**Hand-over note: parcel sorting robot with tilt tray**

I visited a maker of sorting systems that supplies regional parcel hubs. The hubs sort by hand and want a fleet of small floor robots instead. Each robot takes one parcel from a member of staff, drives across a deck, stops beside the right chute and tips the parcel in. The maker expects to build 2,500 a year.

- Parcels: up to 5 kg, base up to 300 x 250 mm, cartons and soft bags, put on by hand and not always in the middle.
- Size: at most 400 mm wide and 220 mm high with the tray down. It must turn on the spot inside a 550 mm circle, because others pass in the next lanes. At most 12 kg, so that one person can lift it.
- Speed 2.5 m/s; a loaded robot stops within 1.5 m.
- Deck: steel plates with steps of up to 1 mm at the joints. Printed codes, 35 mm square, mark the lane crossings.
- Chutes lie on the right of the lane. The mouth begins 200 mm from the lane's centre line, and its lip stands 100 mm above the deck.
- Tip and return within 2 s, 1.5 million times.
- 24 V supply, four hours of work on a charge, and another hour from ten minutes on the charger. The robot backs onto the charger by itself, pressing with up to 60 N. The charger will be built to suit.
- The hubs are dusty, and parcels arrive wet and drip.
- People lean on the tray with 200 N and knock it sideways with 150 N.
- The deck is fenced. Its emergency stops reach the robots by 900 MHz radio.
- The hub's technicians service the robots with hand tools.

The maker has a general metal and assembly shop, and regular suppliers for machining, castings, forgings, extrusions, sheet and tube work, plastics, rubber, printed parts, electronics and finishing.

The designer's answer:

## What parcel, lane and chute ask

The loaded robot weighs about 15 kg: 10 kg of its own, by estimate, and 5 kg of parcel. Stopping from 2.5 m/s in 1.5 m takes 2.5² / (2 x 1.5) = 2.1 m/s², or 31 N at the tyres. The tray must carry a parcel past a line 200 mm from the robot's middle and above a 100 mm lip, yet lie under 220 mm while driving. These limits and the 550 mm turning circle settle the layout.

## Turning inside 550 mm

Two driven wheels stand at mid-length, with a castor at each end. With the axle at one end, 40 mm in to make room for the wheels, the far corners of a 300 x 250 mm parcel lying lengthwise would alone sweep 2 x √(260² + 125²) = 577 mm. The body's ends are arcs of 245 mm radius about the turning centre, so it is 490 mm long and turns in 490 mm. It is 360 mm wide.

## Keeping the tyres on a stepped deck

If both castors were rigid, a 1 mm dip under the axle would lift the tyres. The rear castor therefore stands on a fixed steel bridge, and the front one rides on a sprung arm that lets it drop 2 mm and rise 3.3 mm. The spring gives 9.2 N at 126 mm from the pivot, and the castor stands at 74 mm. That makes 16 N at the castor, and about 18 N with the arm's weight.

More preload would hold the body steadier in a stop but take grip from the tyres. They now keep 98 - 2 x 18 = 62 N on the empty robot and 111 N on the loaded one. The 1.5 m stop then needs a friction of 31 / 111 = 0.28 loaded, and 0.34 empty.

## Wheel drives that leave the middle free

A 24 V, 60 W brushless motor with a 4:1 planetary gearbox drives each 80 mm wheel. It gives 0.7 N m rated and 1.2 N m at peak, at up to 3 m/s. Two wheels at peak push 2 x 1.2 / 0.04 = 60 N, or 4 m/s² loaded.

A wheel straight on the gearbox shaft would need fewer parts, but every deck joint would then load the gearbox. Instead each wheel has its own 42CrMo4 axle in two 6001 bearings, joined to the gearbox by a jaw coupling with a polyurethane spider. The hub is dished over the housing's nose, which keeps the drive short. The encoders end 48 mm apart, and the hood of the code camera, 46 mm wide, stands between them on the turning centre. The lens is 43 mm above the deck.

At 5,000 a year the drive housings are die cast in A380. Bearing seat and gearbox pilot are then turned in one chucking.

## Tipping from the right-hand edge

A tray hinged at its middle needs room beneath its falling half. Even a bare 250 mm tray would drop 125 x sin 60° = 108 mm, which puts its hinge about 238 mm up over a 130 mm body. So the hinge runs along the right edge, 165 mm from the middle and 113 mm up. At 60° the tray's lip lies about 213 mm from the middle and 128 mm up, past the chute's edge.

The tray wall rises 43° from the floor. Tipped to 60°, it slopes only 17°, and anything with a friction above 0.31 would stay on it. Five straight ribs bridge the corner and slope 43.5° when tipped, so a parcel lying flat on them slides at frictions up to about 0.9. At a 45° tip that would be only 0.54. By estimate stiff cartons leave the whole tray at frictions up to 0.56, which is to be tested.

## A small motor lifts it, and a dead centre holds it

With a centred parcel the tray asks (50 + 16) N x 0.165 m = 10.9 N m at the hinge. A motor there would exceed the 6 N m rating, and the 10 N m peak, of the 50:1 gearmotor that fits. A 35 mm crank and a link do it instead. At 20° of tip, near the worst point, the link has a lever of 58 mm about the hinge and 30 mm about the crank, so 10.9 x cos 20° = 10.2 N m becomes 5.3 N m. A small 5 kg parcel lying 100 mm toward the far lip makes it 7.7 N m, which is over the rating but within the peak.

The crank parks 5° past dead centre on a stop, so a pull on the tray only presses it harder onto the stop. Four rubber rests under the tray take the shock of loading.

The link lifts a 4 mm S355 carrier. Its front flange runs unbroken from the link to the hinge. Crank, motor and hinge share one bent 3 mm steel frame, so the linkage can be set and tried on the bench.

## Shells, and the hole that the carrier needs

Tray, lid, cover and skirt are injection moulded, in ABS or PC-ABS. At 2,500 a year that pays for their ribs, screw towers and interlocking seams. The skirt stands on a 4 mm laser-cut aluminium plate and carries the cover. Its screws pass through radial slots 5.2 mm long, which give each M4 screw 0.6 mm either way for moulding shrinkage.

The carrier rises through an opening in the cover, where wet parcels drip. A moulded pan below it catches the water and drains it into the right wheel well. A rubber flap narrows the link's own opening to a slit 11.4 mm wide.

## Charge, leads and stops

Four hours on 24 V and 4 Ah allow an average of 24 W. Ten minutes at 8 A return 1.3 Ah, or 1.3 hours at that rate. An ordinary lithium-ion pack of this size usually takes 2 to 4 A, which misses the hour, so the pack is lithium titanate. The charger's jaws close on two silvered brass blades. A clamp behind the port's wall takes their push.

Separate boards handle power, the three motors, and control with radio. No cable crosses the hinge. Battery and motor supply use AWG14 and the motor leads AWG18, in separate bundles. On a radio stop or a lost link the motors brake first, and then a transistor and a relay in series cut the supply. The relay also puts a 1 ohm brake resistor across the motor supply, in case no controller is awake.

## Building and opening it

Skirt, camera, drives, castors, port and boards go onto the plate, which is wired while it lies open from above. The finished tilt unit comes down over the wiring and takes three plugs. Battery, cover, lid and tray follow. For service, four tray screws and eight cover screws free the cover, which lifts off over the carrier on one lead that can be unplugged.

## Check against the brief

- Parcel: met for 5 kg in the middle; well off centre it takes the tilt motor over its rated torque, but not over its peak. A 300 x 250 mm base fits between the lips, with its corners about 6 mm up the walls and its right edge about 10 mm up on the ribs. Whether cartons and soft bags slide out is to be tested.
- Width 360 of 400 mm, height 197 of 220 mm, turning circle 490 of 550 mm: met.
- Mass: met by estimate, at about 10 of 12 kg.
- Speed: met, at up to 3 m/s.
- Stop: the motors can do it in 2.5² / (2 x 4) = 0.8 m. Grip on a dusty deck and the radio's delay are to be tested. With the brake resistor alone it is missed by estimate. The drives brake with 5.8 N per ampere and give 5.8 V at 1 m/s, so 1 ohm, with about 0.5 ohm in the motors, stops the loaded robot in 15 x 2.5 x 1.5 / 5.8² = 1.7 m. With 0.68 ohm it would be 1.3 m. From 3 m/s even 0.68 ohm would need 1.6 m, so the controller must also hold the robot to 2.5 m/s from the loading place until the tray has tipped. Neither change is in the model yet. At first the 0.68 ohm stop takes 71 N. That is 1.4 N m at each wheel, over the drive's peak of 1.2 N m, so it needs stronger drives too. The front castor then carries about 46 N, which presses its arm onto the buffer, and the tyres keep 147 - 46 = 101 N, so they need a friction of 71 / 101 = 0.70. An empty robot at 3 m/s would take 5.8² x 3 / 1.18 = 86 N, more than the 62 N on its tyres, so they slide at first. Both stops are to be worked out with sliding tyres, then tried on the deck.
- Deck steps: met by geometry. The arm follows dips of 1.4 mm under the axle in the worse direction. In a 1 mm dip, though, the castors take up to about 76 of the empty robot's 98 N. The 1.5 m stop would need a friction of 21 / 22 = 0.95 there, so the arm needs a softer spring, and the grip is to be tested.
- Codes: the view is estimated at 80 mm square, which leaves 22 mm round a 35 mm code. To be tested.
- Chute: met on the lane's centre line, by 13 mm sideways and 28 mm in height. Whether the robot always stops within 13 mm of that line is to be tested.
- Tip and return: 166° of crank at 360°/s takes 0.46 s each way, and about 0.7 s with ramps. To be tested with parcels.
- 1.5 million tips: the carrier's stress is estimated at 110 MPa with a parcel 80 mm off centre, against 140 MPa for a cut edge. To be tested. The lives of gearbox, hinge bushes and rod ends are still to be worked out.
- 24 V: met. Ten-minute charge: met at an average of 24 W. That average, and so the four hours, are to be tested.
- Docking at 60 N: to be tested on the port's wall.
- Drips and dust: to be tested. The flap's slit stays open under the lid; if water or grit gets through, the link needs a bellows.
- Leaning and knocks: 200 N is 50 N on each rest if they share it, but a hand at a corner loads mainly one. 150 N along the lane puts about 7 MPa on the hinge bushes, and across it 150 / (2 x 8 x 5.5) = 1.7 MPa; the parked link's pull is then still to be worked out. Cover and frame are to be tested.
- Radio stops: provided, to be tested on the deck.
- Service: met for opening the robot, with twelve screws. Repairs inside are to be tried with hand tools.

The weakest point is the tilt gearbox's output. It is specified for 750 N at 12 mm from its face, but the link pushes at 24 mm. There the same moment allows only 750 x 12 / 24 = 375 N. Lifting a centred parcel needs up to 10.9 / 0.047 = 232 N, and one lying 100 mm toward the far lip 15.9 / 0.047 = 338 N, which leaves little. The full peak torque would push with an estimated 500 N, which is too much. Near the parked position the controller must therefore limit the crank's torque to 375 N times the link's lever, though to no less than 1 N m, and allow the full 10 N m only from a lever of 27 mm. So far it allows 10 N m throughout the lift. The parcel toward the far lip would then have 375 - 338 = 37 N left to start it moving, and whether it still tips in time is to be tested; if not, the gearbox needs stronger output bearings. At dead centre the rubber rests, not the torque, set the link's pull, which is to be measured on the bench.

design.py (build123d, millimetres) builds the pieces and their assembly, and ends with product, the parts list, where each made piece names the folder of its shop programs. Its other words: bodies: what moves as one, the first standing still; joins: how the copies of a body hold; joints: a tree, each at 0 in the pose drawn; stops: copies that meet at the end of a range; loops: pins that close a linkage; couples: gears, screws, belts and cables; rolls: how it runs on the floor; springs: their two ends; order: each copy with the way it comes from, and how far; show: about six seconds of the product at work; along: threaded on before the wire is fixed; carries: the load of its use; yearly: how many are made in a year; spec: the ratings, loads, sizes and flows of such a product; drives: what moves each axis; tools: tool points with their payload; unit: two parts of one bought reducer or screw; harnesses: wires and cables with their ends, holds and runs, cut to length. Part 1 of 3:

FILE: design.py
"""Tilt-tray parcel sorting robot. The front is -x, the charging port +x; the tray tips toward +y."""
import functools
import math

from build123d import *


# Body: the ends are arcs of the turning circle
BODY = (245, 180, 115)  # end radius, half width, corner radius
WALL = 3
SKIRT_Z, SEAM_Z, SHOULDER_Z, TOP_Z = 11, 70, 123, 130
LEAN = 2  # of each wall, from the seam
SHOULDER_R, SLOPE_W, BLEND = 11, 44, 2
SEAM_GAP, LIP_H, LIP_IN = 0.6, 2.4, 1.6
NOTCH_X, NOTCH_ANGLE, NOTCH_IN, NOTCH_R, NOTCH_Z = 68, 37, 9.5, 5.5, 80
ARCH_X, ARCH_TOP_X, ARCH_Z = 44, 29, 85
WHEEL_WELL_Y = 146
PORT_Y, PORT_Z = 43, (45, 88)
LEDGE_IN, SKIRT_SCREW_IN, SKIRT_SCREW_X, SKIRT_SCREW_ANGLE, SKIRT_BOSS_H = 11, 13, 100, 27, 9
WELL_X, WELL_Y = (-135, 53), (-40, 126)  # the cover's opening, which passes the carrier
NECK_X, NECK_Y, EAR_SLOT = 44.5, 149, (9, 171)  # its neck toward the hinge; width and end of the ears' slots
PAN_T, PAN_RIM, COLLAR_GAP, SPOUT_Y = 2, 5.5, 0.5, 174.5
KEY_X, LAMP_X, KEY_PITCH, KEY_HOLE, LAMP_D = -207, -193, 23, 12.2, 5
KEY_PANEL = (-219, -195), (-36, 36)
LINK_SLOT_X, LINK_SLOT_Y = (-51, -23), (10, 98)
FLAP_AT, FLAP, FLAP_Z, FLAP_T, FLAP_PITCH = (-37, 54), (52, 102), 106, 1.5, (40, 52)
FLAP_SLIT = 11.4, (26, 97.5)  # width, and ends along y

# Tray, lid and rests
TRAY = (217, 176, 75)  # its outline at the height of the lips
TRAY_Z, TRAY_ROUND, KNEE_Z, KNEE_ROUND = 138, 20, 170, 40
TRAY_FLARE = (47, 30)  # from the upright, below and above the knee
RIM_LOW, RIM_HIGH, RIM_SPAN, RIM_ROUND = 163, 197, 145, 1
RIB_COUNT, RIB_PITCH, RIB_FOOT_Y, RIB_TOP_Y = 5, 55, 90, 166
TRAY_PITCH, TRAY_SCREW_Y = 120, (-10, 84)
LIMITER_D, LIMITER_L, LIMITER_FLANGE = 8, 7, (12, 1)  # steel sleeves take the tray screws' preload to the carrier
TRAY_WELL_D, TRAY_BOSS_D = 12.6, 18  # the screws' heads lie just under the floor
TRAY_PEG = (15, 15)  # keys the tray to the lid
LID, LID_T, LID_EDGE = (200, 149, 92), 2.2, 4.5
REST_X, REST_Y, REST_D, REST_W, REST_BACK = 197, 60, 21, 28, (-40, -6)
TOE_AT, TOE_D, TOE_H = 11.5, 7, 2
REST_PEG = 14

# Wheels and their drives; z runs outward from the gearbox's face
TYRE_D, TYRE_W, CAP_D, CAP_T = 80, 25, 50, 4
AXLE_Z = TYRE_D / 2
DRIVE_Y, WHEEL_OUT = 119, 55
WHEEL_IN = WHEEL_OUT - TYRE_W
RIM_D, RIM_BORE, SIDEWALL, RIM_GROOVE = 68, 58, 4, (37, 44, 65)
AXLE_D, BEARING_D, BEARING_W, BEARING_Z, SPACER_L = 12, 28, 8, 20, 4  # 6001 bearings
BEARING_END = BEARING_Z + 2 * BEARING_W + SPACER_L
HUB_Z = BEARING_END + SPACER_L
JOURNAL_D, SEAT_D, AXLE_HEAD_D, AXLE_START, AXLE_END = 12.01, 11.98, 16.5, 12.7, WHEEL_OUT - 0.5
KEY_Z, CAP_THREAD = 49, 14
COUPLING_D, COUPLING_Z, COUPLING_SCREW, SPIDER_W, JAW_ROOT = 22, (2.5, 12.3), (-7.3, 3.5), 4, 18
COUPLING_MID = sum(COUPLING_Z) / 2
INNER_SPACER, OUTER_SPACER = (16.5, 12.2), (27.9, 24)
FLANGE_T, NOSE_D, NOSE_L, NOSE_BORE = 6, 36, 43, 24
CIRCLIP_D, CIRCLIP_SLOT = 29.4, 1.3  # DIN 472 groove
FOOT_X, FOOT_L, FOOT_T, FOOT_HOLE_Z, FOOT_SCREWS, FOOT_DOWEL, DOWEL_SLIP = (22, 54), 21, 6.5, 12, (28, 48), 38, 4.1
MOTOR_D, MOTOR_L, ENCODER_D, ENCODER_L, MOTOR_PITCH = 42, 56, 30, 11, 34
WHEEL_GEAR_L, WHEEL_RATIO, WHEEL_SHAFT = 28, 4, 8
TILT_GEAR_L, TILT_RATIO, TILT_SHAFT, TILT_PILOT, TILT_KEY_Z, TILT_KEY_L = 42, 50, 10, 22, 10, 12
WHEEL_SEAT_L, TILT_SEAT_L = 10, 18  # the output bearings' seat behind each gearbox's face

# Base plate and sheet
PLATE_Z, PLATE_T, PLATE_IN = SKIRT_Z + WALL, 4, 6.5
SKIRT_SLOT_L = 5.2  # overall length of the slots for the skirt's screws
DECK = PLATE_Z + PLATE_T
SHEET = 2
CLEAR = {3: 3.4, 4: 4.5, 5: 5.5}
CLINCH = {3: (4.2, 6.3, 1.5), 4: (5.4, 7.9, 2), 5: (6.4, 8.7, 2)}  # hole, body, height

# Tilt unit; points are (y, z)
HINGE, LIFT_PIN, TILT = (165, 113), (95, 117), 60  # the hinge lies in the shoulder's curve, so the tray keeps its gap to it
GEAR_AT, THROW, OVER_CENTRE = (33, 61), 35, 5
ROD_L, ROD_THREAD, ROD_HEX = 80, 22, 8
STOP_AT, STOP_D, STOP_L = 24, 7.1, 12
BALL_W, ROD_END_H, WASHER_T = 9, 30, 1.6  # M6 rod ends
LINK_SHIM = (12, 6.06, 1)  # DIN 988; keeps the link's hexagon and jam nut off the crank
SENSOR_L, SENSOR_GAP = 26, 1.5
CRANK_T, CRANK_HUB, CRANK_TIP, CRANK_TAIL, CLAMP_AT, MAGNET_AT, SLIT = 10, 10, 7, 16, 10.5, 26.5, 1.5
FRAME_T, CHEEK_X, FRAME_TOP, FRAME_WEB, EAR_R, FRAME_FOOT = 3, 56, 100, (88, 126), 8, 20
FRAME_BACK, FRAME_END = (-12, 66), 115  # front and rear cheek start here
FRAME_SCREWS = [(-68, -2), (-68, 106), (68, 75), (68, 106)]
FRAME_SHELF, PAN_SCREWS = 20, [(-68, 4), (-30, 116), (30, 116)]
CARRIER_T, CARRIER_TOP, CARRIER_X, CARRIER_ROUND = 4, 131, 37.7, 8
CARRIER_PLATE, WING_END, WING_X = ((-131, 50), (-36, 146)), 96, -105
FLANGE_START, BEND_RELIEF = (14, 104), 7  # where the carrier's front and rear flange start, and the radius there
FLANGE_Z, FLANGE_RAMP = 110.5, (110, 126)  # their lower edge clears the flap, then drops to the hinge
CRANK_FACE = -CARRIER_X - LINK_SHIM[2]
LINK_X = -CARRIER_X + WASHER_T + BALL_W / 2
PIN_D, PIN_L, PIN_THREAD, HINGE_SPACER = 7.96, 2 * (CHEEK_X - FRAME_T), 11, (14, 8.2, 10)

# Castors
CASTOR_D, CASTOR_W, CASTOR_H, CASTOR_TRAIL, CASTOR_PITCH, CASTOR_ROOM = 35, 30, 50, 12, 28, 37
GUARD_T, GUARD_WALL, GUARD_H, GUARD_ROUND = 2, 1.6, 37, 10
FRONT_X, REAR_X = -195, 172
BRIDGE_W, BRIDGE_Y, BRIDGE_SCREW_Y = 44, 38, 51
ARM_PIVOT, ARM_T, ARM_W, ARM_HALF, ARM_EAR, POST_Y = (-74, 30), 3, 42, 17.6, 10, 52
BRACKET_HALF, BRACKET_PITCH, PIVOT_L = 20.9, 16, 40
POST_D, POST_H, STEM_D, STEM_L = 16, 28.5, 8, 17.5  # the castor drops 2 and rises 3.3
SLEEVE_D, SPRING_CAP, BUFFER = 15, (23, 3), (14.5, 8.4, 5)
SPRING_D, SPRING_WIRE, SPRING_COILS, SPRING_FREE, SPRING_L = 20, 1.6, 4, 32, 28
ARM_TOP, CAP_Z = CASTOR_H + ARM_T, DECK + POST_H + STEM_L

# Camera, port, battery and boards
VIEW, WINDOW, WINDOW_T, GASKET_T, LENS_L, LENS_RING = 56, 40, 2, 1, 18, (14, 8, 3)
HOOD, HOOD_HEAD, HOOD_FLANGE, HOOD_H, HOOD_WALL, HOOD_LUG, CAMERA_PITCH = 46, 38, 64, 43, 2, (38, -20), 24
HOOD_FOOT, LIGHT, LIGHT_BOSS = 4.7, 33, 3
WINDOW_SEAT = HOOD_H - LENS_L - 0.7 * LENS_RING[2] + GASKET_T  # the window squeezes the lens ring by three tenths
PORT_X, PORT_WALL, PORT_BACK, TONGUE, TONGUE_Z = 222, 2, 2.5, (16, 66, 10), 67
PORT_SCREW, PORT_WING, STUD_Z, STUD_L = (210, 50), 57, 13.5, 8
CONTACT_T, CONTACT_W, CONTACT_L, CONTACT_Z = 1.2, 58, 12, 3.5
NOSE_RAMP, CLAMP_T = (3.2, 1.8), 5
CLAMP_SCREWS = [(-33, 75.5), (33, 75.5)]
BUTTON_AT = (29, 54.7)
BATTERY, BATTERY_AT, PAD_T, STRAP_W, STRAP_PITCH = (68, 168, 70), (94, -60), 3, 24, 96
BOARD_T, STANDOFF_L, BOARD_EDGE = 1.6, 12, 4.5
BOARD_Z = PLATE_Z + STANDOFF_L
BOARDS = {"Main": ((96, 64), (-128, 98)), "Power": ((96, 64), (130, 96)), "Servo": ((120, 92), (-104, -70))}  # size, place
DECK_TIES = [((60, 44), 40), ((30, -54), 90), ((-148, 4), 90), ((74, 134), 0), ((-74, 134), 0), ((33, 88), 90), ((-148, 144), 0)]  # place and direction
HOOD_TIE_Z, COVER_TIE, TIE_H = (33, 52.5), (-168, 88), 4.5
AERIAL, AERIAL_Z, AERIAL_ANGLE = (80, 16, 0.3), 52, 114  # a film on the skirt's front corner
BOARD_REST_AT = (-116, -29)

X, Y, Z = Vector(1, 0, 0), Vector(0, 1, 0), Vector(0, 0, 1)
UP, DOWN = (Align.CENTER, Align.CENTER, Align.MIN), (Align.CENTER, Align.CENTER, Align.MAX)
SIDES = (-1, 1)


def tan(degrees):
    return math.tan(math.radians(degrees))


def polar(centre, radius, degrees):
    return centre[0] + radius * math.cos(math.radians(degrees)), centre[1] + radius * math.sin(math.radians(degrees))


def four(x, y, centre=(0, 0)):
    return [(centre[0] + i * x, centre[1] + j * y) for i in SIDES for j in SIDES]


def outward(angle):
    """The ways to the wall from four places on the sides and four at this angle."""
    return [-90, 90, -90, 90, 180 + angle, 180 - angle, -angle, angle]


def corner_centre(outline):
    end, half, corner = outline
    return math.sqrt((end - corner) ** 2 - (half - corner) ** 2), half - corner


def direction(start, end):
    """The angle, from +y toward +z, of the line from one point to another."""
    return math.degrees(math.atan2(end[1] - start[1], end[0] - start[0]))


def crank_angle(tilt):
    """The crank's direction with the tray tipped so far."""
    pin = polar(HINGE, math.dist(HINGE, LIFT_PIN), direction(HINGE, LIFT_PIN) - tilt)
    reach = math.dist(pin, GEAR_AT)
    return direction(GEAR_AT, pin) + math.degrees(math.acos((THROW**2 + reach**2 - LINK_L**2) / (2 * THROW * reach)))


def arm_angle(face_z, edge):
    """The castor arm's swing at which its face meets the edge (y, z) of a stop."""
    return round(direction(ARM_PIVOT, edge) - math.degrees(math.asin((face_z - ARM_PIVOT[1]) / math.dist(ARM_PIVOT, edge))), 2)


PARK = direction(GEAR_AT, LIFT_PIN) + 180 + OVER_CENTRE  # past dead centre: a pull on the tray presses the crank on its stop
CRANK_PIN, SENSOR_AT = polar(GEAR_AT, THROW, PARK), polar(GEAR_AT, MAGNET_AT, PARK)
LINK_L = math.dist(CRANK_PIN, LIFT_PIN)  # set by the turnbuckle, which stands above the cover when the tray is tipped
CRANK_SWING = PARK - crank_angle(TILT)
CRANK_TAPER = math.degrees(math.atan((CRANK_HUB - CRANK_TIP) / (THROW - TILT_SHAFT / 2)))
CRANK_FLANK = polar(polar(GEAR_AT, STOP_AT, PARK), CRANK_TIP + (THROW - STOP_AT) * tan(CRANK_TAPER), PARK + 90)
CRANK_STOP = polar(CRANK_FLANK, STOP_D / 2, PARK + 90 - CRANK_TAPER)
SKIRT_ROOM = [(LEAN + WALL - 0.3, DECK + WALL), (WALL, SEAM_Z + LIP_H)]
COLLAR_Z = FRAME_TOP + PAN_T + COLLAR_GAP
NOTCH_AT = four(NOTCH_X, BODY[1] - NOTCH_IN) + four(*polar(corner_centre(BODY), BODY[2] - NOTCH_IN, NOTCH_ANGLE))
NOTCH_WAYS = outward(NOTCH_ANGLE)
SKIRT_SCREWS = four(SKIRT_SCREW_X, BODY[1] - SKIRT_SCREW_IN) + four(*polar((0, 0), BODY[0] - SKIRT_SCREW_IN, SKIRT_SCREW_ANGLE))
TRAY_SCREWS = [(x, y) for x in (-TRAY_PITCH, 0) for y in TRAY_SCREW_Y]
KEYS, LAMPS = ([(x, n * KEY_PITCH) for n in (-1, 0, 1)] for x in (KEY_X, LAMP_X))
FLAP_SCREWS = four(FLAP_PITCH[0] / 2, FLAP_PITCH[1] / 2, FLAP_AT)
DRIVE_SCREWS = [p for x in FOOT_SCREWS for p in four(x, DRIVE_Y + FOOT_HOLE_Z)]
DOWELS = four(FOOT_DOWEL, DRIVE_Y + FOOT_HOLE_Z)
MOTOR_SCREWS = four(MOTOR_PITCH / 2, MOTOR_PITCH / 2)
GEAR_SCREWS = [polar((0, 0), MOTOR_PITCH / 2, a) for a in range(0, 360, 90)]
CASTOR_SCREWS = four(CASTOR_PITCH / 2, CASTOR_PITCH / 2)
BRIDGE_SCREWS = four(CASTOR_PITCH / 2, BRIDGE_SCREW_Y, (REAR_X, 0))
BRACKET_SCREWS = [(FRONT_X + s * BRACKET_PITCH / 2, ARM_PIVOT[0]) for s in SIDES]
PORT_SCREWS = [(PORT_SCREW[0], s * PORT_SCREW[1]) for s in SIDES]
STRAP_SCREWS = [(BATTERY_AT[0] + s * STRAP_PITCH / 2, BATTERY_AT[1]) for s in SIDES]
HOOD_SCREWS = [(s * HOOD_LUG[0], s * HOOD_LUG[1]) for s in SIDES]
HOOD_PEGS = [(x, y * 0.6) for x, y in HOOD_SCREWS]
NUTS_BELOW = BRIDGE_SCREWS + PORT_SCREWS + STRAP_SCREWS
STANDOFFS = [p for (l, w), place in BOARDS.values() for p in four(l / 2 - BOARD_EDGE, w / 2 - BOARD_EDGE, place)]


def plan(outline, inset, z):
    """Two end arcs, two straight sides and four round corners."""
    end, half, corner = (size - inset for size in outline)
    with BuildSketch(Plane.XY.offset(z)) as sketch:
        with Locations(Rot(0, 0, 90)):
            Circle(end)
        Rectangle(3 * end, 2 * half, mode=Mode.INTERSECT)
        fillet(sketch.vertices(), corner)
    return sketch.sketch


def tub(outline, levels, rounds=()):
    """A body through levels (inset, z), with the edges at some heights rounded (z, radius)."""
    with BuildPart() as body:
        loft([plan(outline, *level) for level in levels], ruled=True)
        for z, radius in rounds:
            fillet(body.edges().filter_by_position(Axis.Z, z - 0.01, z + 0.01), radius)
    return body.part


def patch(xs, ys, radius=0, z=0):
    """A rectangle between two x and two y."""
    with BuildSketch(Plane.XY.offset(z)) as sketch:
        with Locations((sum(xs) / 2, sum(ys) / 2)):
            Rectangle(abs(xs[1] - xs[0]), abs(ys[1] - ys[0]))
        if radius:
            fillet(sketch.vertices(), radius)
    return sketch.sketch


def block(xs, ys, zs, draft=0, radius=0):
    """A block that narrows by its draft from the first z to the second."""
    lean = abs(zs[1] - zs[0]) * tan(draft)
    with BuildPart() as body:
        if draft:
            loft([patch(xs, ys, radius, zs[0]), patch((min(xs) + lean, max(xs) - lean), (min(ys) + lean, max(ys) - lean), radius and radius - lean, zs[1])], ruled=True)
        else:
            extrude(patch(xs, ys, radius, zs[0]), amount=zs[1] - zs[0])
    return body.part


def pegs(places, d, zs, draft=0):
    """Round bosses or cores, d across at the first z, that narrow toward the second."""
    with BuildPart() as body:
        with Locations(*[Plane((x, y, zs[0]), z_dir=(0, 0, zs[1] - zs[0])) for x, y in places]):
            high = abs(zs[1] - zs[0])
            if draft:
                Cone(d / 2, d / 2 - high * tan(draft), high, align=UP)
            else:
                Cylinder(d / 2, high, align=UP)
    return body.part


def wheel_wells(grow, zs, draft):
    return [block((-ARCH_X - grow, ARCH_X + grow), (s * (WHEEL_WELL_Y - grow), s * 200), zs, draft, 4 + grow) for s in SIDES]


def notches(grow, z):
    """The eight screw wells in the shoulder, open to the outside."""
    with BuildPart() as well:
        with BuildSketch():
            with Locations((10, 0)):
                SlotCenterToCenter(20, 2 * (NOTCH_R + grow))
        extrude(amount=TOP_Z + 5 - z, taper=-1.3)
    return [Location((*place, z), (0, 0, way)) * well.part for place, way in zip(NOTCH_AT, NOTCH_WAYS)]


def rest_outline(grow=0, z=0):
    with BuildSketch(Plane.XY.offset(z)) as sketch:
        Circle(REST_D / 2 + grow)
        with Locations((TOE_AT, 0)):
            Circle(TOE_D / 2 + grow)
        add(patch((REST_BACK[0] - grow, REST_BACK[1] + grow), (-REST_W / 2 - grow, REST_W / 2 + grow), 2))
    return sketch.sketch


RESTS = [Location((x, y, TOP_Z), (0, 0, 180 * (x < 0))) for x, y in four(REST_X, REST_Y)]


@functools.cache
def skirt_skin():
    with BuildPart() as skin:
        add(tub(BODY, [(LEAN, SKIRT_Z), (0, SEAM_Z - SEAM_GAP)], [(SKIRT_Z, 3)]))
        add(wheel_wells(0, (SEAM_Z, 0), -1), mode=Mode.SUBTRACT)
        fillet(skin.edges(Select.NEW).filter_by_position(Axis.Z, SKIRT_Z + 0.1, SEAM_Z - 1), BLEND)
    return skin.part


def make_skirt():
    rim, top, seat, ledge = SEAM_Z - SEAM_GAP, SEAM_Z + LIP_H, NOTCH_Z - WALL, DECK + WALL
    with BuildPart() as room:
        add(tub(BODY, SKIRT_ROOM, [(ledge, 1)]))
        add(wheel_wells(2.5, (top, 0), -1), mode=Mode.SUBTRACT)
    with BuildPart() as pocket:  # the base plate lies in it and carries the ledge and the towers
        add(tub(BODY, [(PLATE_IN - 1, SKIRT_Z), (PLATE_IN - 0.8, DECK)]))
        add(wheel_wells(3.2, (SKIRT_Z, DECK), -1), mode=Mode.SUBTRACT)
    with BuildPart() as lip:  # enters the cover's rebate
        add(tub(BODY, [(LIP_IN, rim), (LIP_IN + 0.2, top)]))
        add(wheel_wells(2.5, (top, 0), -1), mode=Mode.SUBTRACT)
    with BuildSketch(Plane.XY.offset(DECK)) as opening:
        add(plan(BODY, LEDGE_IN, 0))
        with Locations(*SKIRT_SCREWS, *NOTCH_AT):
            Circle(7, mode=Mode.SUBTRACT)
        for s in SIDES:
            add(patch((-ARCH_X - 8, ARCH_X + 8), (s * (DRIVE_Y + FOOT_L + 0.8), s * 200), 8), mode=Mode.SUBTRACT)
    with BuildPart() as skirt:
        add([skirt_skin(), lip.part])
        add([room.part, pocket.part], mode=Mode.SUBTRACT)
        extrude(opening.sketch, amount=WALL, mode=Mode.SUBTRACT)
        # hollow towers with inserts for the cover's screws, each tied to the wall
        add(pegs(NOTCH_AT, 9, (seat, ledge - 1), -1))
        web = block((3, 7.2), (-1, 1), (rim - 1, ledge - 0.5), -0.5)
        add([Location((*place, 0), (0, 0, way)) * (web & block((0, 7.2), (-3, 3), (0, rim))) for place, way in zip(NOTCH_AT, NOTCH_WAYS)])
        add(pegs(NOTCH_AT, 6.7, (DECK, seat - 11.5), 1), mode=Mode.SUBTRACT)
        add(pegs(NOTCH_AT, 5, (seat, seat - 9.5)), mode=Mode.SUBTRACT)
        # bosses with inserts for the screws from below, each tied to the wall
        add(pegs(SKIRT_SCREWS, 9, (DECK + SKIRT_BOSS_H, ledge), -1))
        tie = block((3, SKIRT_SCREW_IN - WALL), (-1, 1), (ledge - 0.5, DECK + SKIRT_BOSS_H - 1), 1)
        add([Location((*place, 0), (0, 0, way)) * tie for place, way in zip(SKIRT_SCREWS, outward(SKIRT_SCREW_ANGLE))])
        add(pegs(SKIRT_SCREWS, 5, (DECK, DECK + SKIRT_BOSS_H)), mode=Mode.SUBTRACT)
        with BuildSketch(Plane.XZ):  # the drives are lowered into these slots
            with Locations((0, AXLE_Z - NOSE_D / 2 - 2)):
                Trapezoid(NOSE_D + 9, 60, 92.5, align=(Align.CENTER, Align.MIN))
            fillet(vertices().group_by(Axis.Y)[0], 18)
        extrude(amount=WHEEL_WELL_Y + 1, both=True, mode=Mode.SUBTRACT)
        with BuildSketch(Plane.YZ.offset(PORT_X)):  # lower half of the port
            with Locations((0, PORT_Z[0])):
                Trapezoid(2 * PORT_Y + 2, 38, 91.5, align=(Align.CENTER, Align.MIN))
            fillet(vertices().group_by(Axis.Y)[0], 3)
        extrude(amount=30, mode=Mode.SUBTRACT)
    return skirt.part


def wider(span, grow):
    return span[0] - grow, span[1] + grow


def well(grow, zs, draft, neck_y=NECK_Y):
    """The opening under the carrier, with its neck toward the hinge."""
    return [block(wider(WELL_X, grow), wider(WELL_Y, grow), zs, draft, 6 + grow), block(wider((-NECK_X, NECK_X), grow), (0, neck_y + grow), zs, draft)]


def wheel_guard(s, top):
    """The upper walls of one wheel well, and the apron that closes the skirt's slot above the drive housing"""
    with BuildPart() as guard:
        add(wheel_wells(1.8, (SEAM_Z, top), -0.55)[s > 0])
        add(wheel_wells(0.2, (SEAM_Z, top + 1), 0.55)[s > 0], mode=Mode.SUBTRACT)
    with BuildPart() as apron:
        add(block((-NOSE_D / 2 - 2.5, NOSE_D / 2 + 2.5), (s * (WHEEL_WELL_Y - 1.8), s * (WHEEL_WELL_Y - 0.2)), (SEAM_Z, AXLE_Z + 10), 0.55))
        with Locations(Plane((0, 0, AXLE_Z), z_dir=Y)):
            Cylinder(NOSE_D / 2 + 1.5, 2 * BODY[1], mode=Mode.SUBTRACT)
    return guard.part, apron.part


@functools.cache
def cover_skin():
    with BuildPart() as seat:
        extrude(rest_outline(1, -3), amount=3)
    with BuildPart() as skin:
        add(tub(BODY, [(0, SEAM_Z), (LEAN, SHOULDER_Z), (SLOPE_W, TOP_Z)], [(SHOULDER_Z, SHOULDER_R)]))
        add([place * seat.part for place in RESTS])
        add(block(*KEY_PANEL, (TOP_Z, TOP_Z - 4), -30, 6))
        add(notches(0, NOTCH_Z), mode=Mode.SUBTRACT)
        fillet(skin.edges(Select.NEW), BLEND)
        add(well(0, (COLLAR_Z, TOP_Z + 1), -1), mode=Mode.SUBTRACT)
        add([block((s * (NECK_X - EAR_SLOT[0]), s * NECK_X), (WELL_Y[1], EAR_SLOT[1]), (COLLAR_Z, TOP_Z + 1), -1, 2) for s in SIDES], mode=Mode.SUBTRACT)
    return skin.part


def port_arch():
    """The upper half of the port's opening."""
    with BuildPart() as arch:
        with BuildSketch(Plane.YZ.offset(PORT_X)):
            with Locations((0, PORT_Z[1])):
                Trapezoid(2 * PORT_Y + 1.4, 20, 88, align=(Align.CENTER, Align.MAX))
            fillet(vertices().group_by(Axis.Y)[-1], 3)
        extrude(amount=60)
    return arch.part


def make_cover():
    """It lifts off over the finished tilt unit."""
    rest_pegs, (guard, apron) = four(REST_X - REST_PEG, REST_Y), wheel_guard(-1, TOP_Z)
    with BuildPart() as room:
        add(tub(BODY, [(WALL, SEAM_Z), (LEAN + WALL, SHOULDER_Z - 2.5), (SLOPE_W, TOP_Z - WALL)], [(SHOULDER_Z - 2.5, SHOULDER_R - WALL)]))
        add(block(*[wider(span, -2) for span in KEY_PANEL], (TOP_Z - WALL, TOP_Z - WALL - 4), -30, 4))
        add(notches(2.4, NOTCH_Z - WALL), mode=Mode.SUBTRACT)
        add(well(1.6, (COLLAR_Z, TOP_Z), -2), mode=Mode.SUBTRACT)  # a collar stiffens the opening and drips into the pan
        add(guard, mode=Mode.SUBTRACT)
        for s in SIDES:  # ribs carry the rests
            add(block((-BODY[0], BODY[0]), (s * REST_Y - 1, s * REST_Y + 1), (TOP_Z - 1, TOP_Z - 18), 0.6), mode=Mode.SUBTRACT)
        add(pegs(four(REST_X, REST_Y) + rest_pegs, 7, (TOP_Z - 1, TOP_Z - 13), 1), mode=Mode.SUBTRACT)
    with BuildPart() as rebate:
        add(tub(BODY, [(LIP_IN - 0.2, SEAM_Z), (LIP_IN, SEAM_Z + LIP_H + 0.3)]))
        extrude(plan(BODY, WALL + 0.5, SEAM_Z), amount=5, mode=Mode.SUBTRACT)
    with BuildPart() as cover:
        add(cover_skin())
        add([room.part], mode=Mode.SUBTRACT)
        add(rebate.part, mode=Mode.SUBTRACT)
        with BuildSketch(Plane.XZ) as arch:
            Polygon((-ARCH_X, SEAM_Z - 1), (ARCH_X, SEAM_Z - 1), (ARCH_TOP_X, ARCH_Z), (-ARCH_TOP_X, ARCH_Z), align=None)
            fillet(vertices().group_by(Axis.Y)[-1], 16)
        for s in SIDES:
            extrude(Pos(0, s * BODY[1]) * arch.sketch, amount=10, both=True, mode=Mode.SUBTRACT)
        add(apron)
        add(port_arch(), mode=Mode.SUBTRACT)
        add(pegs(NOTCH_AT, 5, (NOTCH_Z, NOTCH_Z - WALL), -1), mode=Mode.SUBTRACT)
        add(pegs(four(REST_X, REST_Y), 2.3, (TOP_Z, TOP_Z - 11), 0.5), mode=Mode.SUBTRACT)
        add(pegs(LAMPS, LAMP_D, (TOP_Z, TOP_Z - WALL)), mode=Mode.SUBTRACT)
        add(pegs(rest_pegs, 3.2, (TOP_Z, TOP_Z - 11), 0.5), mode=Mode.SUBTRACT)
        add(pegs(KEYS, KEY_HOLE, (TOP_Z, TOP_Z - WALL)), mode=Mode.SUBTRACT)
    return cover.part


def flap_seat(grow, top):
    return block(*[(middle - size / 2 - grow, middle + size / 2 + grow) for middle, size in zip(FLAP_AT, FLAP)], (top, FRAME_TOP), -3, 4 + grow)


def make_splash_pan():
    """Catches what falls through the cover's opening and drains it into the right wheel well"""
    floor, top, (guard, apron) = FRAME_TOP + PAN_T, FRAME_TOP + PAN_RIM, wheel_guard(1, FRAME_TOP)
    inside, outside = 3, 3 + PAN_T
    with BuildPart() as pan:
        add(guard)
        add(block((-CHEEK_X, CHEEK_X), (0, SPOUT_Y), (FRAME_TOP, SEAM_Z), 0.55), mode=Mode.INTERSECT)
        add([apron, *well(outside, (FRAME_TOP, top), 1.5, SPOUT_Y - outside)])
        add(well(inside, (floor, top), -1.5, SPOUT_Y - outside), mode=Mode.SUBTRACT)
        add(flap_seat(0, FLAP_Z))
        add(flap_seat(-PAN_T, FLAP_Z - PAN_T), mode=Mode.SUBTRACT)
        add(pegs(FLAP_SCREWS, 6, (FLAP_Z - PAN_T, FRAME_TOP - 1), 1))
        add(pegs(FLAP_SCREWS, 2.3, (FLAP_Z, FRAME_TOP - 1), 0.5), mode=Mode.SUBTRACT)
        add(pegs(PAN_SCREWS, CLEAR[4], (FRAME_TOP, floor), -1), mode=Mode.SUBTRACT)
        add(block(LINK_SLOT_X, LINK_SLOT_Y, (FLAP_Z - PAN_T, FLAP_Z), -3, 4), mode=Mode.SUBTRACT)
        add([block((s * 4, s * 34), (WHEEL_WELL_Y + 0.5, NECK_Y), (FRAME_TOP, floor), -3, 1) for s in SIDES], mode=Mode.SUBTRACT)
    return pan.part


def dish(wall):
    """The tray's bowl, drawn on past its rim: its outside, or what lies a wall further in."""
    lower, upper = (math.radians(flare) for flare in TRAY_FLARE)
    inset = lambda z: (RIM_LOW - z) * math.tan(lower) + wall / math.cos(lower)
    low, knee, high = TRAY_Z + wall, KNEE_Z + wall * math.sin((lower + upper) / 2) / math.cos((lower - upper) / 2), RIM_HIGH + 4 + wall
    levels = [(inset(low), low), (inset(knee), knee), (inset(knee) - (high - knee) * math.tan(upper), high)]
    return tub(TRAY, levels, [(low, TRAY_ROUND - wall), (knee, KNEE_ROUND - wall)])


def above_rim(reach=320):
    """All that lies above the rim, which is low at the sides and sweeps up at both ends."""
    with BuildPart() as air:
        with BuildSketch(Plane.YZ):
            with BuildLine():
                for s in SIDES:
                    Bezier((0, RIM_HIGH), (s * 0.36 * RIM_SPAN, RIM_HIGH), (s * 0.6 * RIM_SPAN, RIM_LOW), (s * RIM_SPAN, RIM_LOW))
                Polyline((RIM_SPAN, RIM_LOW), (reach, RIM_LOW), (reach, reach), (-reach, reach), (-reach, RIM_LOW), (-RIM_SPAN, RIM_LOW))
            make_face()
        extrude(amount=reach, both=True)
    return air.part


def make_tray():
    floor = TRAY_Z + WALL
    end = TRAY[1] - WALL - 0.7
    with BuildPart() as rib:  # a straight ramp that leads a parcel over the lip, and ends flush with it
        add(block((-1.5, 1.5), (RIB_FOOT_Y - 10, TRAY[1]), (floor - 1, RIM_LOW + 1), 1))
        with BuildSketch(Plane.YZ):
            Polygon((RIB_FOOT_Y, floor - 0.5), (end - (RIM_LOW - floor) * tan(TRAY_FLARE[0]) + 1, floor - 0.5), (end, RIM_LOW - 1.5), (end, RIM_LOW), (RIB_TOP_Y, RIM_LOW), align=None)
        extrude(amount=3, both=True, mode=Mode.INTERSECT)
    seat = CARRIER_TOP + LIMITER_L - LIMITER_FLANGE[1]
    boss = turned((0, TRAY_Z), (TRAY_BOSS_D + 1.6, TRAY_Z), (TRAY_BOSS_D, TRAY_Z - 0.8), (TRAY_BOSS_D - 0.2, seat - 1.5), (TRAY_WELL_D, CARRIER_TOP), (0, CARRIER_TOP))
    with BuildPart() as counterbore:
        add(pegs([(0, 0)], TRAY_WELL_D, (seat, floor), -1))
        fillet(counterbore.edges().sort_by(Axis.Z)[0], 0.3)
        add(pegs([(0, 0)], LIMITER_D - 0.05, (seat, CARRIER_TOP)))
    with BuildPart() as tray:
        add(dish(0))
        add(dish(WALL), mode=Mode.SUBTRACT)
        add(above_rim(), mode=Mode.SUBTRACT)
        rim = [e for f in tray.faces() if f.bounding_box().min.Z > RIM_LOW - 0.1 for e in f.edges()]
        fillet([e for e in rim if sum(e.is_same(other) for other in rim) == 1], RIM_ROUND)
        with GridLocations(RIB_PITCH, 0, RIB_COUNT, 1):
            add(rib.part)
        add(pegs([TRAY_PEG], 4.3, (TRAY_Z, CARRIER_TOP), 1))
        with Locations(*TRAY_SCREWS):
            add(boss)
            add(counterbore.part, mode=Mode.SUBTRACT)
    return tray.part


def lid_notches(grow, zs):
    start, half = REST_X + REST_BACK[0] - 2 - grow, REST_W / 2 + 2.5 + grow
    return [block((math.copysign(start, x), 1.2 * x), (y - half, y + half), zs, -2, 2 + grow) for x, y in four(REST_X, REST_Y)]


@functools.cache
def lid_skin():
    with BuildPart() as skin:
        add(tub(LID, [(0, TRAY_Z - LID_EDGE), (0.2, TRAY_Z)], [(TRAY_Z, 1.5)]))
        add(lid_notches(0, (TRAY_Z - LID_EDGE, TRAY_Z)), mode=Mode.SUBTRACT)
    return skin.part


def make_lid():
    under, edge = TRAY_Z - LID_T, TRAY_Z - LID_EDGE
    with BuildPart() as room:
        add(tub(LID, [(2, edge), (2.2, under)]))
        add(lid_notches(2, (edge, under)), mode=Mode.SUBTRACT)
    with BuildPart() as lid:
        add(lid_skin())
        add(room.part, mode=Mode.SUBTRACT)
        # a grid of ribs, which bears on the carrier
        for y, reach in ((0, 185), (TRAY_PITCH / 2, 150), (TRAY_PITCH, 135)):
            add([block((-reach, reach), (v - 0.8, v + 0.8), (under, CARRIER_TOP), 1) for v in {y, -y}])
        for x, reach in ((0, 132), (TRAY_PITCH / 2, 132), (TRAY_PITCH, 126)):
            add([block((u - 0.8, u + 0.8), (-reach, reach), (under, CARRIER_TOP), 1) for u in {x, -x}])
        add(pegs(TRAY_SCREWS, TRAY_BOSS_D + 4, (under, CARRIER_TOP), 1))
        add([pegs(TRAY_SCREWS, TRAY_BOSS_D + 0.5, (TRAY_Z, CARRIER_TOP), 1), pegs(TRAY_SCREWS, TRAY_BOSS_D + 2.2, (TRAY_Z, TRAY_Z - 1), 45)], mode=Mode.SUBTRACT)
        add(pegs([TRAY_PEG], 5, (TRAY_Z, under), 1), mode=Mode.SUBTRACT)
    return lid.part


def make_rest():
    high = TRAY_Z - TOP_Z
    with BuildPart() as rest:
        Cone(REST_D / 2, REST_D / 2 - 0.5, high, align=UP)
        fillet(rest.edges().sort_by(Axis.Z)[-1], 5)
        add(block(REST_BACK, (-REST_W / 2, REST_W / 2), (0, high), 2, 2))
        add(pegs([(TOE_AT, 0)], TOE_D, (0, TOE_H), 5))
        add(pegs([(-REST_PEG, 0)], 3, (0, -3), 2))
        with Locations((0, 0, high)):
            CounterBoreHole(1.55, 3.1, high - 3)
    return rest.part


def turned(*points):
    """A round piece from its half section (diameter, z)."""
    with BuildPart() as piece:
        with BuildSketch(Plane.XZ):
            Polygon(*[(d / 2, z) for d, z in points], align=None)
        revolve(axis=Axis.Z)
    return piece.part


def rim_profile():
    low, high, root = RIM_GROOVE
    step = WHEEL_OUT - SIDEWALL
    return [(RIM_D, WHEEL_IN), (RIM_D, low), (root, low), (root, high), (RIM_D, high), (RIM_D, step), (CAP_D, step), (CAP_D, WHEEL_OUT)]


def make_tyre():
    with BuildPart() as tyre:
        add(turned(*rim_profile(), (TYRE_D, WHEEL_OUT), (TYRE_D, WHEEL_IN)))
        fillet([e for e in tyre.edges().filter_by(GeomType.CIRCLE) if e.radius > RIM_D / 2 + 1], 3)
    return tyre.part


def make_wheel_cap():
    with BuildPart() as cap:
        Cylinder(CAP_D / 2, CAP_T, align=UP)
        chamfer(cap.edges().sort_by(Axis.Z)[-1], 1.5)
        with Locations((0, 0, CAP_T)):
            CounterSinkHole(CLEAR[5] / 2, 5.6, counter_sink_angle=90)
    return cap.part


def make_hub():
    with BuildPart() as hub:
        add(turned(*rim_profile(), (AXLE_D + 1, WHEEL_OUT), (AXLE_D, WHEEL_OUT - 0.5), (AXLE_D, HUB_Z + 0.5), (AXLE_D + 1, HUB_Z), (RIM_BORE, HUB_Z), (RIM_BORE, WHEEL_IN)))
        add(block((0, AXLE_D / 2 + 1.8), (-2, 2), (HUB_Z, WHEEL_OUT)), mode=Mode.SUBTRACT)  # DIN 6885 keyway
    return hub.part


def axle_profile(stock=0):
    """From the wheel's end to the head."""
    return [(SEAT_D - 1, AXLE_END), (SEAT_D, AXLE_END - 0.5), (SEAT_D, BEARING_END + 1.5), (JOURNAL_D + stock, BEARING_END + 0.5), (JOURNAL_D + stock, BEARING_Z), (AXLE_HEAD_D, BEARING_Z), (AXLE_HEAD_D, AXLE_START)]


def jaws(hand, z):
    """Two opposite jaws of the coupling; the spider's arms lie between them and the other half's."""
    with BuildSketch(Plane.XY.offset(z)) as sketch:
        add([patch((s * SPIDER_W / 2, s * AXLE_HEAD_D), (s * hand * SPIDER_W / 2, s * hand * AXLE_HEAD_D)) for s in SIDES])
        Circle(AXLE_HEAD_D / 2, mode=Mode.INTERSECT)
    return sketch.sketch


def make_axle():
    with BuildPart() as axle:
        add(turned((0, AXLE_END), *axle_profile(), (0, AXLE_START)))
        add(pegs([(0, 0)], AXLE_HEAD_D, (AXLE_START, JAW_ROOT)), mode=Mode.SUBTRACT)
        extrude(jaws(1, AXLE_START), amount=JAW_ROOT - AXLE_START)
        with Locations((0, 0, AXLE_END)):
            Hole(2.5, CAP_THREAD)
            Hole(2.1, CAP_THREAD + 3)
        with BuildSketch(Plane((AXLE_D / 2 - 2.5, 0, KEY_Z), x_dir=Z, z_dir=X)):  # DIN 6885 keyway
            SlotOverall(8.2, 4)
        extrude(amount=4, mode=Mode.SUBTRACT)
    return axle.part


def ring(outside, bore, length, edge=0):
    with BuildPart() as piece:
        Cylinder(outside / 2, length, align=UP)
        if edge:
            chamfer(piece.edges().filter_by(GeomType.CIRCLE), edge)
        if bore:
            Hole(bore / 2)
    return piece.part


def spacer(outside, bore):
    return turned((bore, 0), (outside, 0), (outside, SPACER_L - 0.3), (outside - 0.6, SPACER_L), (bore + 0.4, SPACER_L), (bore, SPACER_L - 0.2))


def make_inner_spacer():
    return spacer(*INNER_SPACER)


def make_outer_spacer():
    return spacer(*OUTER_SPACER)


def housing_casting(stock=0.6):
    """The drive housing as it leaves the die, which opens along the axle."""
    sole, half = DECK - AXLE_Z, MOTOR_D / 2 + 1
    with BuildPart() as casting:
        with BuildSketch(Plane.XY.offset(-stock)):
            right = [(FOOT_X[1], sole - stock - 0.4), (FOOT_X[1], sole + FOOT_T + 3), (half, half)]
            Polygon(*right, *[(-x, y) for x, y in reversed(right)], align=None)
            fillet(vertices().filter_by(lambda v: v.Y > sole), 3)
        extrude(amount=FLANGE_T + stock, taper=2)
        add(pegs([(0, 0)], NOSE_D, (NOSE_L, FLANGE_T), -1.2))
        fillet([e for e in casting.edges().filter_by(GeomType.CIRCLE) if abs(e.center().Z - FLANGE_T) < 0.01 and e.radius > NOSE_D / 2], 1.2)
        for s in SIDES:
            add(block((s * FOOT_X[0], s * (FOOT_X[1] - 0.6)), (sole - stock, sole + FOOT_T), (FLANGE_T, FOOT_L), 1.5, 1))
            with BuildSketch(Plane.YZ.offset(s * (FOOT_X[0] + 1))):  # root radius
                add(patch((sole + FOOT_T - 0.5, sole + FOOT_T + 1), (FLANGE_T, FLANGE_T + 1)))
                with Locations((sole + FOOT_T + 1, FLANGE_T + 1)):
                    Circle(1, mode=Mode.SUBTRACT)
            extrude(amount=s * (FOOT_X[1] - FOOT_X[0] - 2.6))
        add(turned((0, -1), (BEARING_D - 0.6, -1), (BEARING_D - 2.4, BEARING_END - 0.4), (NOSE_BORE - 1, BEARING_END - 0.4), (NOSE_BORE - 1.4, NOSE_L), (0, NOSE_L)), mode=Mode.SUBTRACT)
    return casting.part


def make_drive_housing():
    sole, groove = DECK - AXLE_Z, BEARING_Z - CIRCLIP_SLOT
    with BuildPart() as housing:
        add(housing_casting())
        split(bisect_by=Plane.XY)
        split(bisect_by=Plane((0, sole, 0), z_dir=Y))
        add(turned((0, 0), (BEARING_D + 1, 0), (BEARING_D, 0.5), (BEARING_D, groove), (CIRCLIP_D, groove), (CIRCLIP_D, BEARING_Z), (BEARING_D, BEARING_Z), (BEARING_D, BEARING_END), (NOSE_BORE, BEARING_END), (NOSE_BORE, NOSE_L), (0, NOSE_L)), mode=Mode.SUBTRACT)
        with Locations(*MOTOR_SCREWS):
            Hole(CLEAR[4] / 2, FLANGE_T)
        for s in SIDES:
            for x, d in ((FOOT_SCREWS[0], 5), (FOOT_SCREWS[1], 5), (FOOT_DOWEL, DOWEL_SLIP)):
                with Locations(Plane((s * x, sole, FOOT_HOLE_Z), z_dir=Y)):
                    Cylinder(d / 2, FOOT_T, align=UP, mode=Mode.SUBTRACT)
    return housing.part


def plate_holes():
    """Diameter and places of the base plate's cut holes."""
    return [(CLINCH[4][0], NUTS_BELOW), (CLINCH[3][0], HOOD_SCREWS + STANDOFFS), (CLEAR[5], DRIVE_SCREWS + FRAME_SCREWS), (CLEAR[4], BRACKET_SCREWS + [(FRONT_X, POST_Y)])]


def make_base_plate():
    with BuildPart() as plate:
        with BuildSketch() as outline:
            add(plan(BODY, PLATE_IN, 0))
            for s in SIDES:
                add(patch((-ARCH_X - 4, ARCH_X + 4), (s * (WHEEL_WELL_Y - 4), s * 200), 6), mode=Mode.SUBTRACT)
            fillet([v for v in outline.vertices() if abs(v.X) < ARCH_X + 7 and abs(v.Y) > WHEEL_WELL_Y + 10], 3)
            for x, gap in ((FRONT_X, 1.5), (REAR_X, 0.5)):  # the castors' guards reach through
                with Locations((x, 0)):
                    Circle(CASTOR_ROOM + gap, mode=Mode.SUBTRACT)
            RectangleRounded(VIEW, VIEW, 3, mode=Mode.SUBTRACT)
            for d, places in plate_holes() + [(3.98, DOWELS), (4.1, HOOD_PEGS)]:
                with Locations(*places):
                    Circle(d / 2, mode=Mode.SUBTRACT)
            for x, y in SKIRT_SCREWS:  # radial slots take up the skirt's shrinkage and keep it centred
                with Locations((x, y)):
                    SlotOverall(SKIRT_SLOT_L, CLEAR[4], rotation=math.degrees(math.atan2(y, x)), mode=Mode.SUBTRACT)
        extrude(amount=PLATE_T)
    return plate.part


def bent(points, t, along, span):
    """A strip bent at a radius of one thickness. Its middle line is (x, z) if it runs along "y", and (y, z) along "x"."""
    plane, amount = (Plane.XZ.offset(-span[0]), span[0] - span[1]) if along == "y" else (Plane.YZ.offset(span[0]), span[1] - span[0])
    points = [Vector(p) for p in points]
    normals = [Z.cross(b - a).normalized() * t / 2 for a, b in zip(points, points[1:])]
    mitres = [normals[0], *(a + b for a, b in zip(normals, normals[1:])), normals[-1]]
    turns = [math.copysign(t / 2, a.cross(b).Z) for a, b in zip(normals, normals[1:])]
    with BuildPart() as strip:
        with BuildSketch(plane):
            with BuildLine():
                for s in SIDES:
                    FilletPolyline(*[p + m * s for p, m in zip(points, mitres)], radius=[1.5 * t - s * turn for turn in turns])
                for end in (0, -1):
                    Line(points[end] - mitres[end], points[end] + mitres[end])
            make_face()
        extrude(amount=amount)
    return strip.part


def hat(foot, side, low, high):
    """Middle line of a bridge with a foot at each end."""
    return [(-foot, low), (-side, low), (-side, high), (side, high), (side, low), (foot, low)]


def channel(side, web, tips):
    return [(-side, tips), (-side, web), (side, web), (side, tips)]


def make_tilt_frame():
    t, (hy, hz) = FRAME_T, HINGE
    side, low, high = CHEEK_X - t / 2, DECK + 2 * t, FRAME_TOP - 2 * t
    with BuildPart() as frame:
        add(bent(channel(side, FRAME_TOP - t / 2, high - 3), t, "y", FRAME_WEB))
        add(bent([(-CHEEK_X - FRAME_FOOT, FRAME_TOP - t / 2), (-side, FRAME_TOP - t / 2), (-side, high - 3)], t, "y", (FRAME_BACK[0] + 6, FRAME_SHELF)))
        for s, start in zip(SIDES, FRAME_BACK):
            add(bent([(s * (CHEEK_X + FRAME_FOOT), DECK + t / 2), (s * side, DECK + t / 2), (s * side, low + 1)], t, "y", (start, FRAME_END)))
            with BuildSketch(Plane.YZ.offset(s * side)):
                Polygon((start, low), (FRAME_END, low), (FRAME_END, low + 14), (hy + EAR_R, high - 12), (hy + EAR_R, hz), (hy - EAR_R, hz), (FRAME_WEB[1] + 4, high - 2), (start, high - 2), align=None)
                fillet(vertices().filter_by_position(Axis.Y, low + 1, hz - 1), 4)
                with Locations(HINGE):
                    Circle(EAR_R)
                    Circle(2.05, mode=Mode.SUBTRACT)
                if s < 0:
                    with Locations(GEAR_AT):
                        Circle(TILT_PILOT / 2 + 0.1, mode=Mode.SUBTRACT)
                        with Locations(*GEAR_SCREWS):
                            Circle(CLEAR[4] / 2, mode=Mode.SUBTRACT)
                    with Locations(SENSOR_AT):
                        SlotCenterToCenter(3, 5.3, rotation=PARK + 90, mode=Mode.SUBTRACT)
                    with Locations(CRANK_STOP):
                        Circle(STOP_D / 2, mode=Mode.SUBTRACT)
            extrude(amount=t / 2, both=True)
        with Locations(*[(x, y, DECK) for x, y in FRAME_SCREWS]):
            Hole(CLINCH[5][0] / 2, t)
        with Locations(*[(x, y, FRAME_TOP) for x, y in PAN_SCREWS]):
            Hole(CLINCH[4][0] / 2, t)
    return frame.part


def crank_blank():
    with BuildPart() as blank:
        with BuildSketch():
            Polygon((-CRANK_TAIL, -CRANK_HUB), (TILT_SHAFT / 2, -CRANK_HUB), (THROW, -CRANK_TIP), (THROW, CRANK_TIP), (TILT_SHAFT / 2, CRANK_HUB), (-CRANK_TAIL, CRANK_HUB), align=None)
            fillet(vertices().group_by(Axis.X)[0], 1.5)
            with Locations((THROW, 0)):
                Circle(CRANK_TIP)
        extrude(amount=CRANK_T)
    return blank.part

def make_crank():
    with BuildPart() as crank:
        add(crank_blank())
        with Locations((0, 0, CRANK_T)):
            CounterSinkHole(TILT_SHAFT / 2, TILT_SHAFT / 2 + 0.5, counter_sink_angle=90)
        with Locations((THROW, 0)):
            Hole(3)
        with Locations((MAGNET_AT, 0, CRANK_T)):
            Hole(3.05, 3)
        add(block((0, TILT_SHAFT / 2 + 1.4), (-1.5, 1.5), (0, CRANK_T)), mode=Mode.SUBTRACT)  # DIN 6885 keyway
        add(block((-CRANK_TAIL, 0), (-SLIT / 2, SLIT / 2), (0, CRANK_T)), mode=Mode.SUBTRACT)
        with Locations(Plane((-CLAMP_AT, 0, CRANK_T / 2), z_dir=Y)):
            Hole(2)
            Cylinder(CLEAR[4] / 2, CRANK_HUB, align=UP, mode=Mode.SUBTRACT)
    return crank.part


def make_carrier():
    """A channel with a wing under the front screws. Its front flange is one unbroken lever from the link to the hinge"""
    t, r, (xs, (near, far)), (y, z) = CARRIER_T, CARRIER_ROUND, CARRIER_PLATE, HINGE
    web, high, half = CARRIER_TOP - t / 2, CARRIER_TOP - 2 * t, CARRIER_X - t
    front, rear = (start - 2 * BEND_RELIEF for start in FLANGE_START)
    with BuildPart() as carrier:
        with BuildSketch(Plane.XY.offset(web)):
            Polygon((xs[0], near), (xs[1], near), (xs[1], rear), (half, rear), (half, far), (-half, far), (-half, front), (WING_X, front), (WING_X, WING_END), (xs[0], WING_END), align=None)
            fillet(vertices().filter_by(lambda v: abs(v.X) > CARRIER_X), r)
            with Locations(*[(s * (half - t / 2 + r), start - BEND_RELIEF) for s, start in zip(SIDES, FLANGE_START)]):
                SlotCenterToCenter(2 * r, 2 * BEND_RELIEF, mode=Mode.SUBTRACT)
            with Locations(*TRAY_SCREWS):
                Circle(CLINCH[5][0] / 2, mode=Mode.SUBTRACT)
        extrude(amount=t / 2, both=True)
        for s, start in zip(SIDES, FLANGE_START):
            x = s * (CARRIER_X + t / 2)
            add(bent([(s * (half - 1), web), (x, web), (x, high - 1)], t, "y", (start, far)))
            with BuildSketch(Plane.YZ.offset(x)):
                Polygon((start, FLANGE_Z), (FLANGE_RAMP[0], FLANGE_Z), (FLANGE_RAMP[1], z - EAR_R), (y, z - EAR_R), (y, z + EAR_R), (far, high), (start, high), align=None)
                fillet(vertices().filter_by_position(Axis.X, start + 1, far - 1), r)
                with Locations(HINGE):
                    Circle(EAR_R)
                    Circle(5, mode=Mode.SUBTRACT)
                if s < 0:
                    with Locations(LIFT_PIN):
                        Circle(3.05, mode=Mode.SUBTRACT)
            extrude(amount=t / 2, both=True)
    return carrier.part


def make_hinge_pin():
    with BuildPart() as pin:
        add(ring(PIN_D, 0, PIN_L, 0.4))
        with Locations((0, 0, 0), (0, 0, PIN_L)):
            Hole(2, PIN_THREAD)
            Hole(1.65, PIN_THREAD + 3)
    return pin.part


def flap_outline(margin):
    """The slit just passes the link, and lies above the pan's rim."""
    width, ends = FLAP_SLIT
    with BuildSketch() as sketch:
        RectangleRounded(*FLAP, 4)
        with GridLocations(*FLAP_PITCH, 2, 2):
            Circle(1.6, mode=Mode.SUBTRACT)
        add(Pos(LINK_X - FLAP_AT[0], -FLAP_AT[1]) * patch(wider((0, 0), width / 2 + margin), wider(ends, 3 * margin), 3), mode=Mode.SUBTRACT)
    return sketch.sketch


def make_slot_flap():
    with BuildPart() as flap:
        extrude(flap_outline(0), amount=FLAP_T)
    return flap.part


def make_flap_frame():
    with BuildPart() as frame:  # covers the crank, and leaves only the flap's lips bare
        extrude(flap_outline(FLAP_T), amount=SHEET)
    return frame.part


def make_castor_bridge():
    t = SHEET
    with BuildPart() as bridge:
        add(bent(hat(BRIDGE_SCREW_Y + 7, BRIDGE_Y + t / 2, DECK + t / 2, CASTOR_H + t / 2), t, "x", (-BRIDGE_W / 2, BRIDGE_W / 2)))
        with Locations(*CASTOR_SCREWS, *four(CASTOR_PITCH / 2, BRIDGE_SCREW_Y)):
            Hole(CLEAR[4] / 2)
    return bridge.part


def guard_skin():
    with BuildPart() as skin:
        add(pegs([(0, 0)], 2 * CASTOR_ROOM, (GUARD_T - GUARD_H, GUARD_T), 1.5))
        fillet(skin.edges().sort_by(Axis.Z)[-1], GUARD_ROUND)
    return skin.part


def make_castor_guard():
    """A cup over each castor keeps grit and fingers out of the body."""
    with BuildPart() as room:
        add(pegs([(0, 0)], 2 * (CASTOR_ROOM - GUARD_WALL), (GUARD_T - GUARD_H, 0), 1.5))
        fillet(room.edges().sort_by(Axis.Z)[-1], GUARD_ROUND - GUARD_WALL)
    with BuildPart() as guard:
        add(guard_skin())
        add([room.part, pegs(CASTOR_SCREWS, CLEAR[4], (GUARD_T, 0), -1)], mode=Mode.SUBTRACT)
    return guard.part


def make_castor_arm():
    t, (py, pz) = ARM_T, ARM_PIVOT
    with BuildPart() as arm:
        add(bent(channel(ARM_HALF - t / 2, CASTOR_H + t / 2, pz - 7.5), t, "y", (py - ARM_EAR, py + ARM_EAR)))
        fillet(arm.edges().filter_by(Axis.X).group_by(Axis.Z)[0], 6)
        with BuildSketch(Plane.XY.offset(CASTOR_H)):
            add(patch((2 * t - ARM_HALF, ARM_HALF - 2 * t), (py, 0)))
            add(patch((-ARM_W / 2, ARM_W / 2), (py + ARM_EAR + 2 * t, POST_Y + 15), 8))
            with Locations(*CASTOR_SCREWS):
                Circle(CLEAR[4] / 2, mode=Mode.SUBTRACT)
            with Locations((0, POST_Y + 1)):
                SlotCenterToCenter(3.4, STEM_D + 1.2, rotation=90, mode=Mode.SUBTRACT)
        extrude(amount=t)
        with Locations(Plane((0, py, pz), z_dir=X)):
            Hole(4)
    return arm.part


def make_arm_bracket():
    t, pz = SHEET, ARM_PIVOT[1]
    with BuildPart() as bracket:
        add(bent(channel(BRACKET_HALF - t / 2, DECK + t / 2, pz + 8), t, "y", (-ARM_EAR, ARM_EAR)))
        fillet(bracket.edges().filter_by(Axis.X).group_by(Axis.Z)[-1], 6)
        with Locations(Plane((0, 0, pz), z_dir=-X)):  # the nut clamps the screw's shoulder on the rear ear
            Hole(2.55)
            Cylinder(3.05, BRACKET_HALF, align=UP, mode=Mode.SUBTRACT)
        with GridLocations(BRACKET_PITCH, 0, 2, 1):
            Hole(CLINCH[4][0] / 2)
    return bracket.part


def post_profile():
    top = POST_H + STEM_L
    return [(STEM_D - 0.8, top), (STEM_D, top - 0.4), (STEM_D, POST_H), (POST_D, POST_H), (POST_D, 0)]


def make_spring_post():
    with BuildPart() as post:
        add(turned((0, POST_H + STEM_L), *post_profile(), (0, 0)))
        with Locations((0, 0, 0), (0, 0, POST_H + STEM_L)):
            Hole(2, 9)
            Hole(1.65, 12)
    return post.part


def cap_profile():
    sleeve = ARM_TOP + SPRING_L - CAP_Z
    return [(SLEEVE_D - 0.6, 0), (SLEEVE_D, 0.3), (SLEEVE_D, sleeve), (SPRING_CAP[0], sleeve), (SPRING_CAP[0], sleeve + SPRING_CAP[1])]


def make_spring_cap():
    with BuildPart() as cap:
        add(turned((0, 0), *cap_profile(), (0, cap_profile()[-1][1])))
        Hole(CLEAR[4] / 2)
    return cap.part


def make_arm_spring():
    return ring(SPRING_D, SPRING_D - 2 * SPRING_WIRE, SPRING_L)


def make_arm_buffer():
    return ring(*BUFFER)


def make_battery_cradle():
    t, (w, l, _) = SHEET, BATTERY
    side, end = w / 2 + 0.5 + t / 2, l / 2 + 0.5 + t / 2
    with BuildPart() as cradle:
        add(bent(channel(end, t / 2, 26), t, "x", (-24, 24)))
        for s in SIDES:
            add(bent(channel(side, t / 2, 26), t, "y", (s * 34, s * 70)))
        with BuildSketch():
            right = [(24, -30), (STRAP_PITCH / 2 + 7, -STRAP_W / 2), (STRAP_PITCH / 2 + 7, STRAP_W / 2), (24, 30)]
            Polygon(*right, *[(-x, y) for x, y in reversed(right)], align=None)
            fillet(vertices().filter_by(lambda v: abs(v.X) > STRAP_PITCH / 2), 3)
            with GridLocations(STRAP_PITCH, 0, 2, 1):
                Circle(CLEAR[4] / 2, mode=Mode.SUBTRACT)
        extrude(amount=t)
    return cradle.part


STRAP_Z = SHEET + BATTERY[2] + 0.7 * PAD_T  # its underside squeezes the pad by three tenths


def make_battery_strap():
    t = SHEET
    with BuildPart() as strap:
        add(bent(hat(STRAP_PITCH / 2 + 7, BATTERY[0] / 2 + 0.5 + t / 2, 1.5 * t, STRAP_Z + t / 2), t, "y", (-STRAP_W / 2, STRAP_W / 2)))
        with GridLocations(STRAP_PITCH, 0, 2, 1):
            Hole(CLEAR[4] / 2)
    return strap.part


def slab(length, width, thick, radius, hole=0):
    with BuildPart() as piece:
        with BuildSketch():
            RectangleRounded(length, width, radius)
            if hole:
                RectangleRounded(hole, hole, radius, mode=Mode.SUBTRACT)
        extrude(amount=thick)
    return piece.part


def make_battery_pad():
    return slab(BATTERY[0] - 8, STRAP_W, PAD_T, 2)


def make_window():
    return slab(WINDOW, WINDOW, WINDOW_T, 3)


def make_window_gasket():
    return slab(WINDOW, WINDOW, GASKET_T, 3, HOOD_HEAD - 2 * HOOD_WALL)


def make_lens_ring():
    """Seals the lens to the window, so that it sees no mirror image of the light."""
    return ring(*LENS_RING)


def square(size, zs, draft, radius):
    return block((-size / 2, size / 2), (-size / 2, size / 2), zs, draft, radius)


def hood_room():
    with BuildPart() as room:
        add(square(VIEW, (0, HOOD_FOOT - HOOD_WALL), 1, 3))
        add(square(HOOD - 2 * HOOD_WALL, (HOOD_FOOT - HOOD_WALL, WINDOW_SEAT), 1.5, 3))
        add(square(HOOD_HEAD - 2 * HOOD_WALL, (WINDOW_SEAT, HOOD_H - HOOD_WALL), 1, 3))
    return room.part
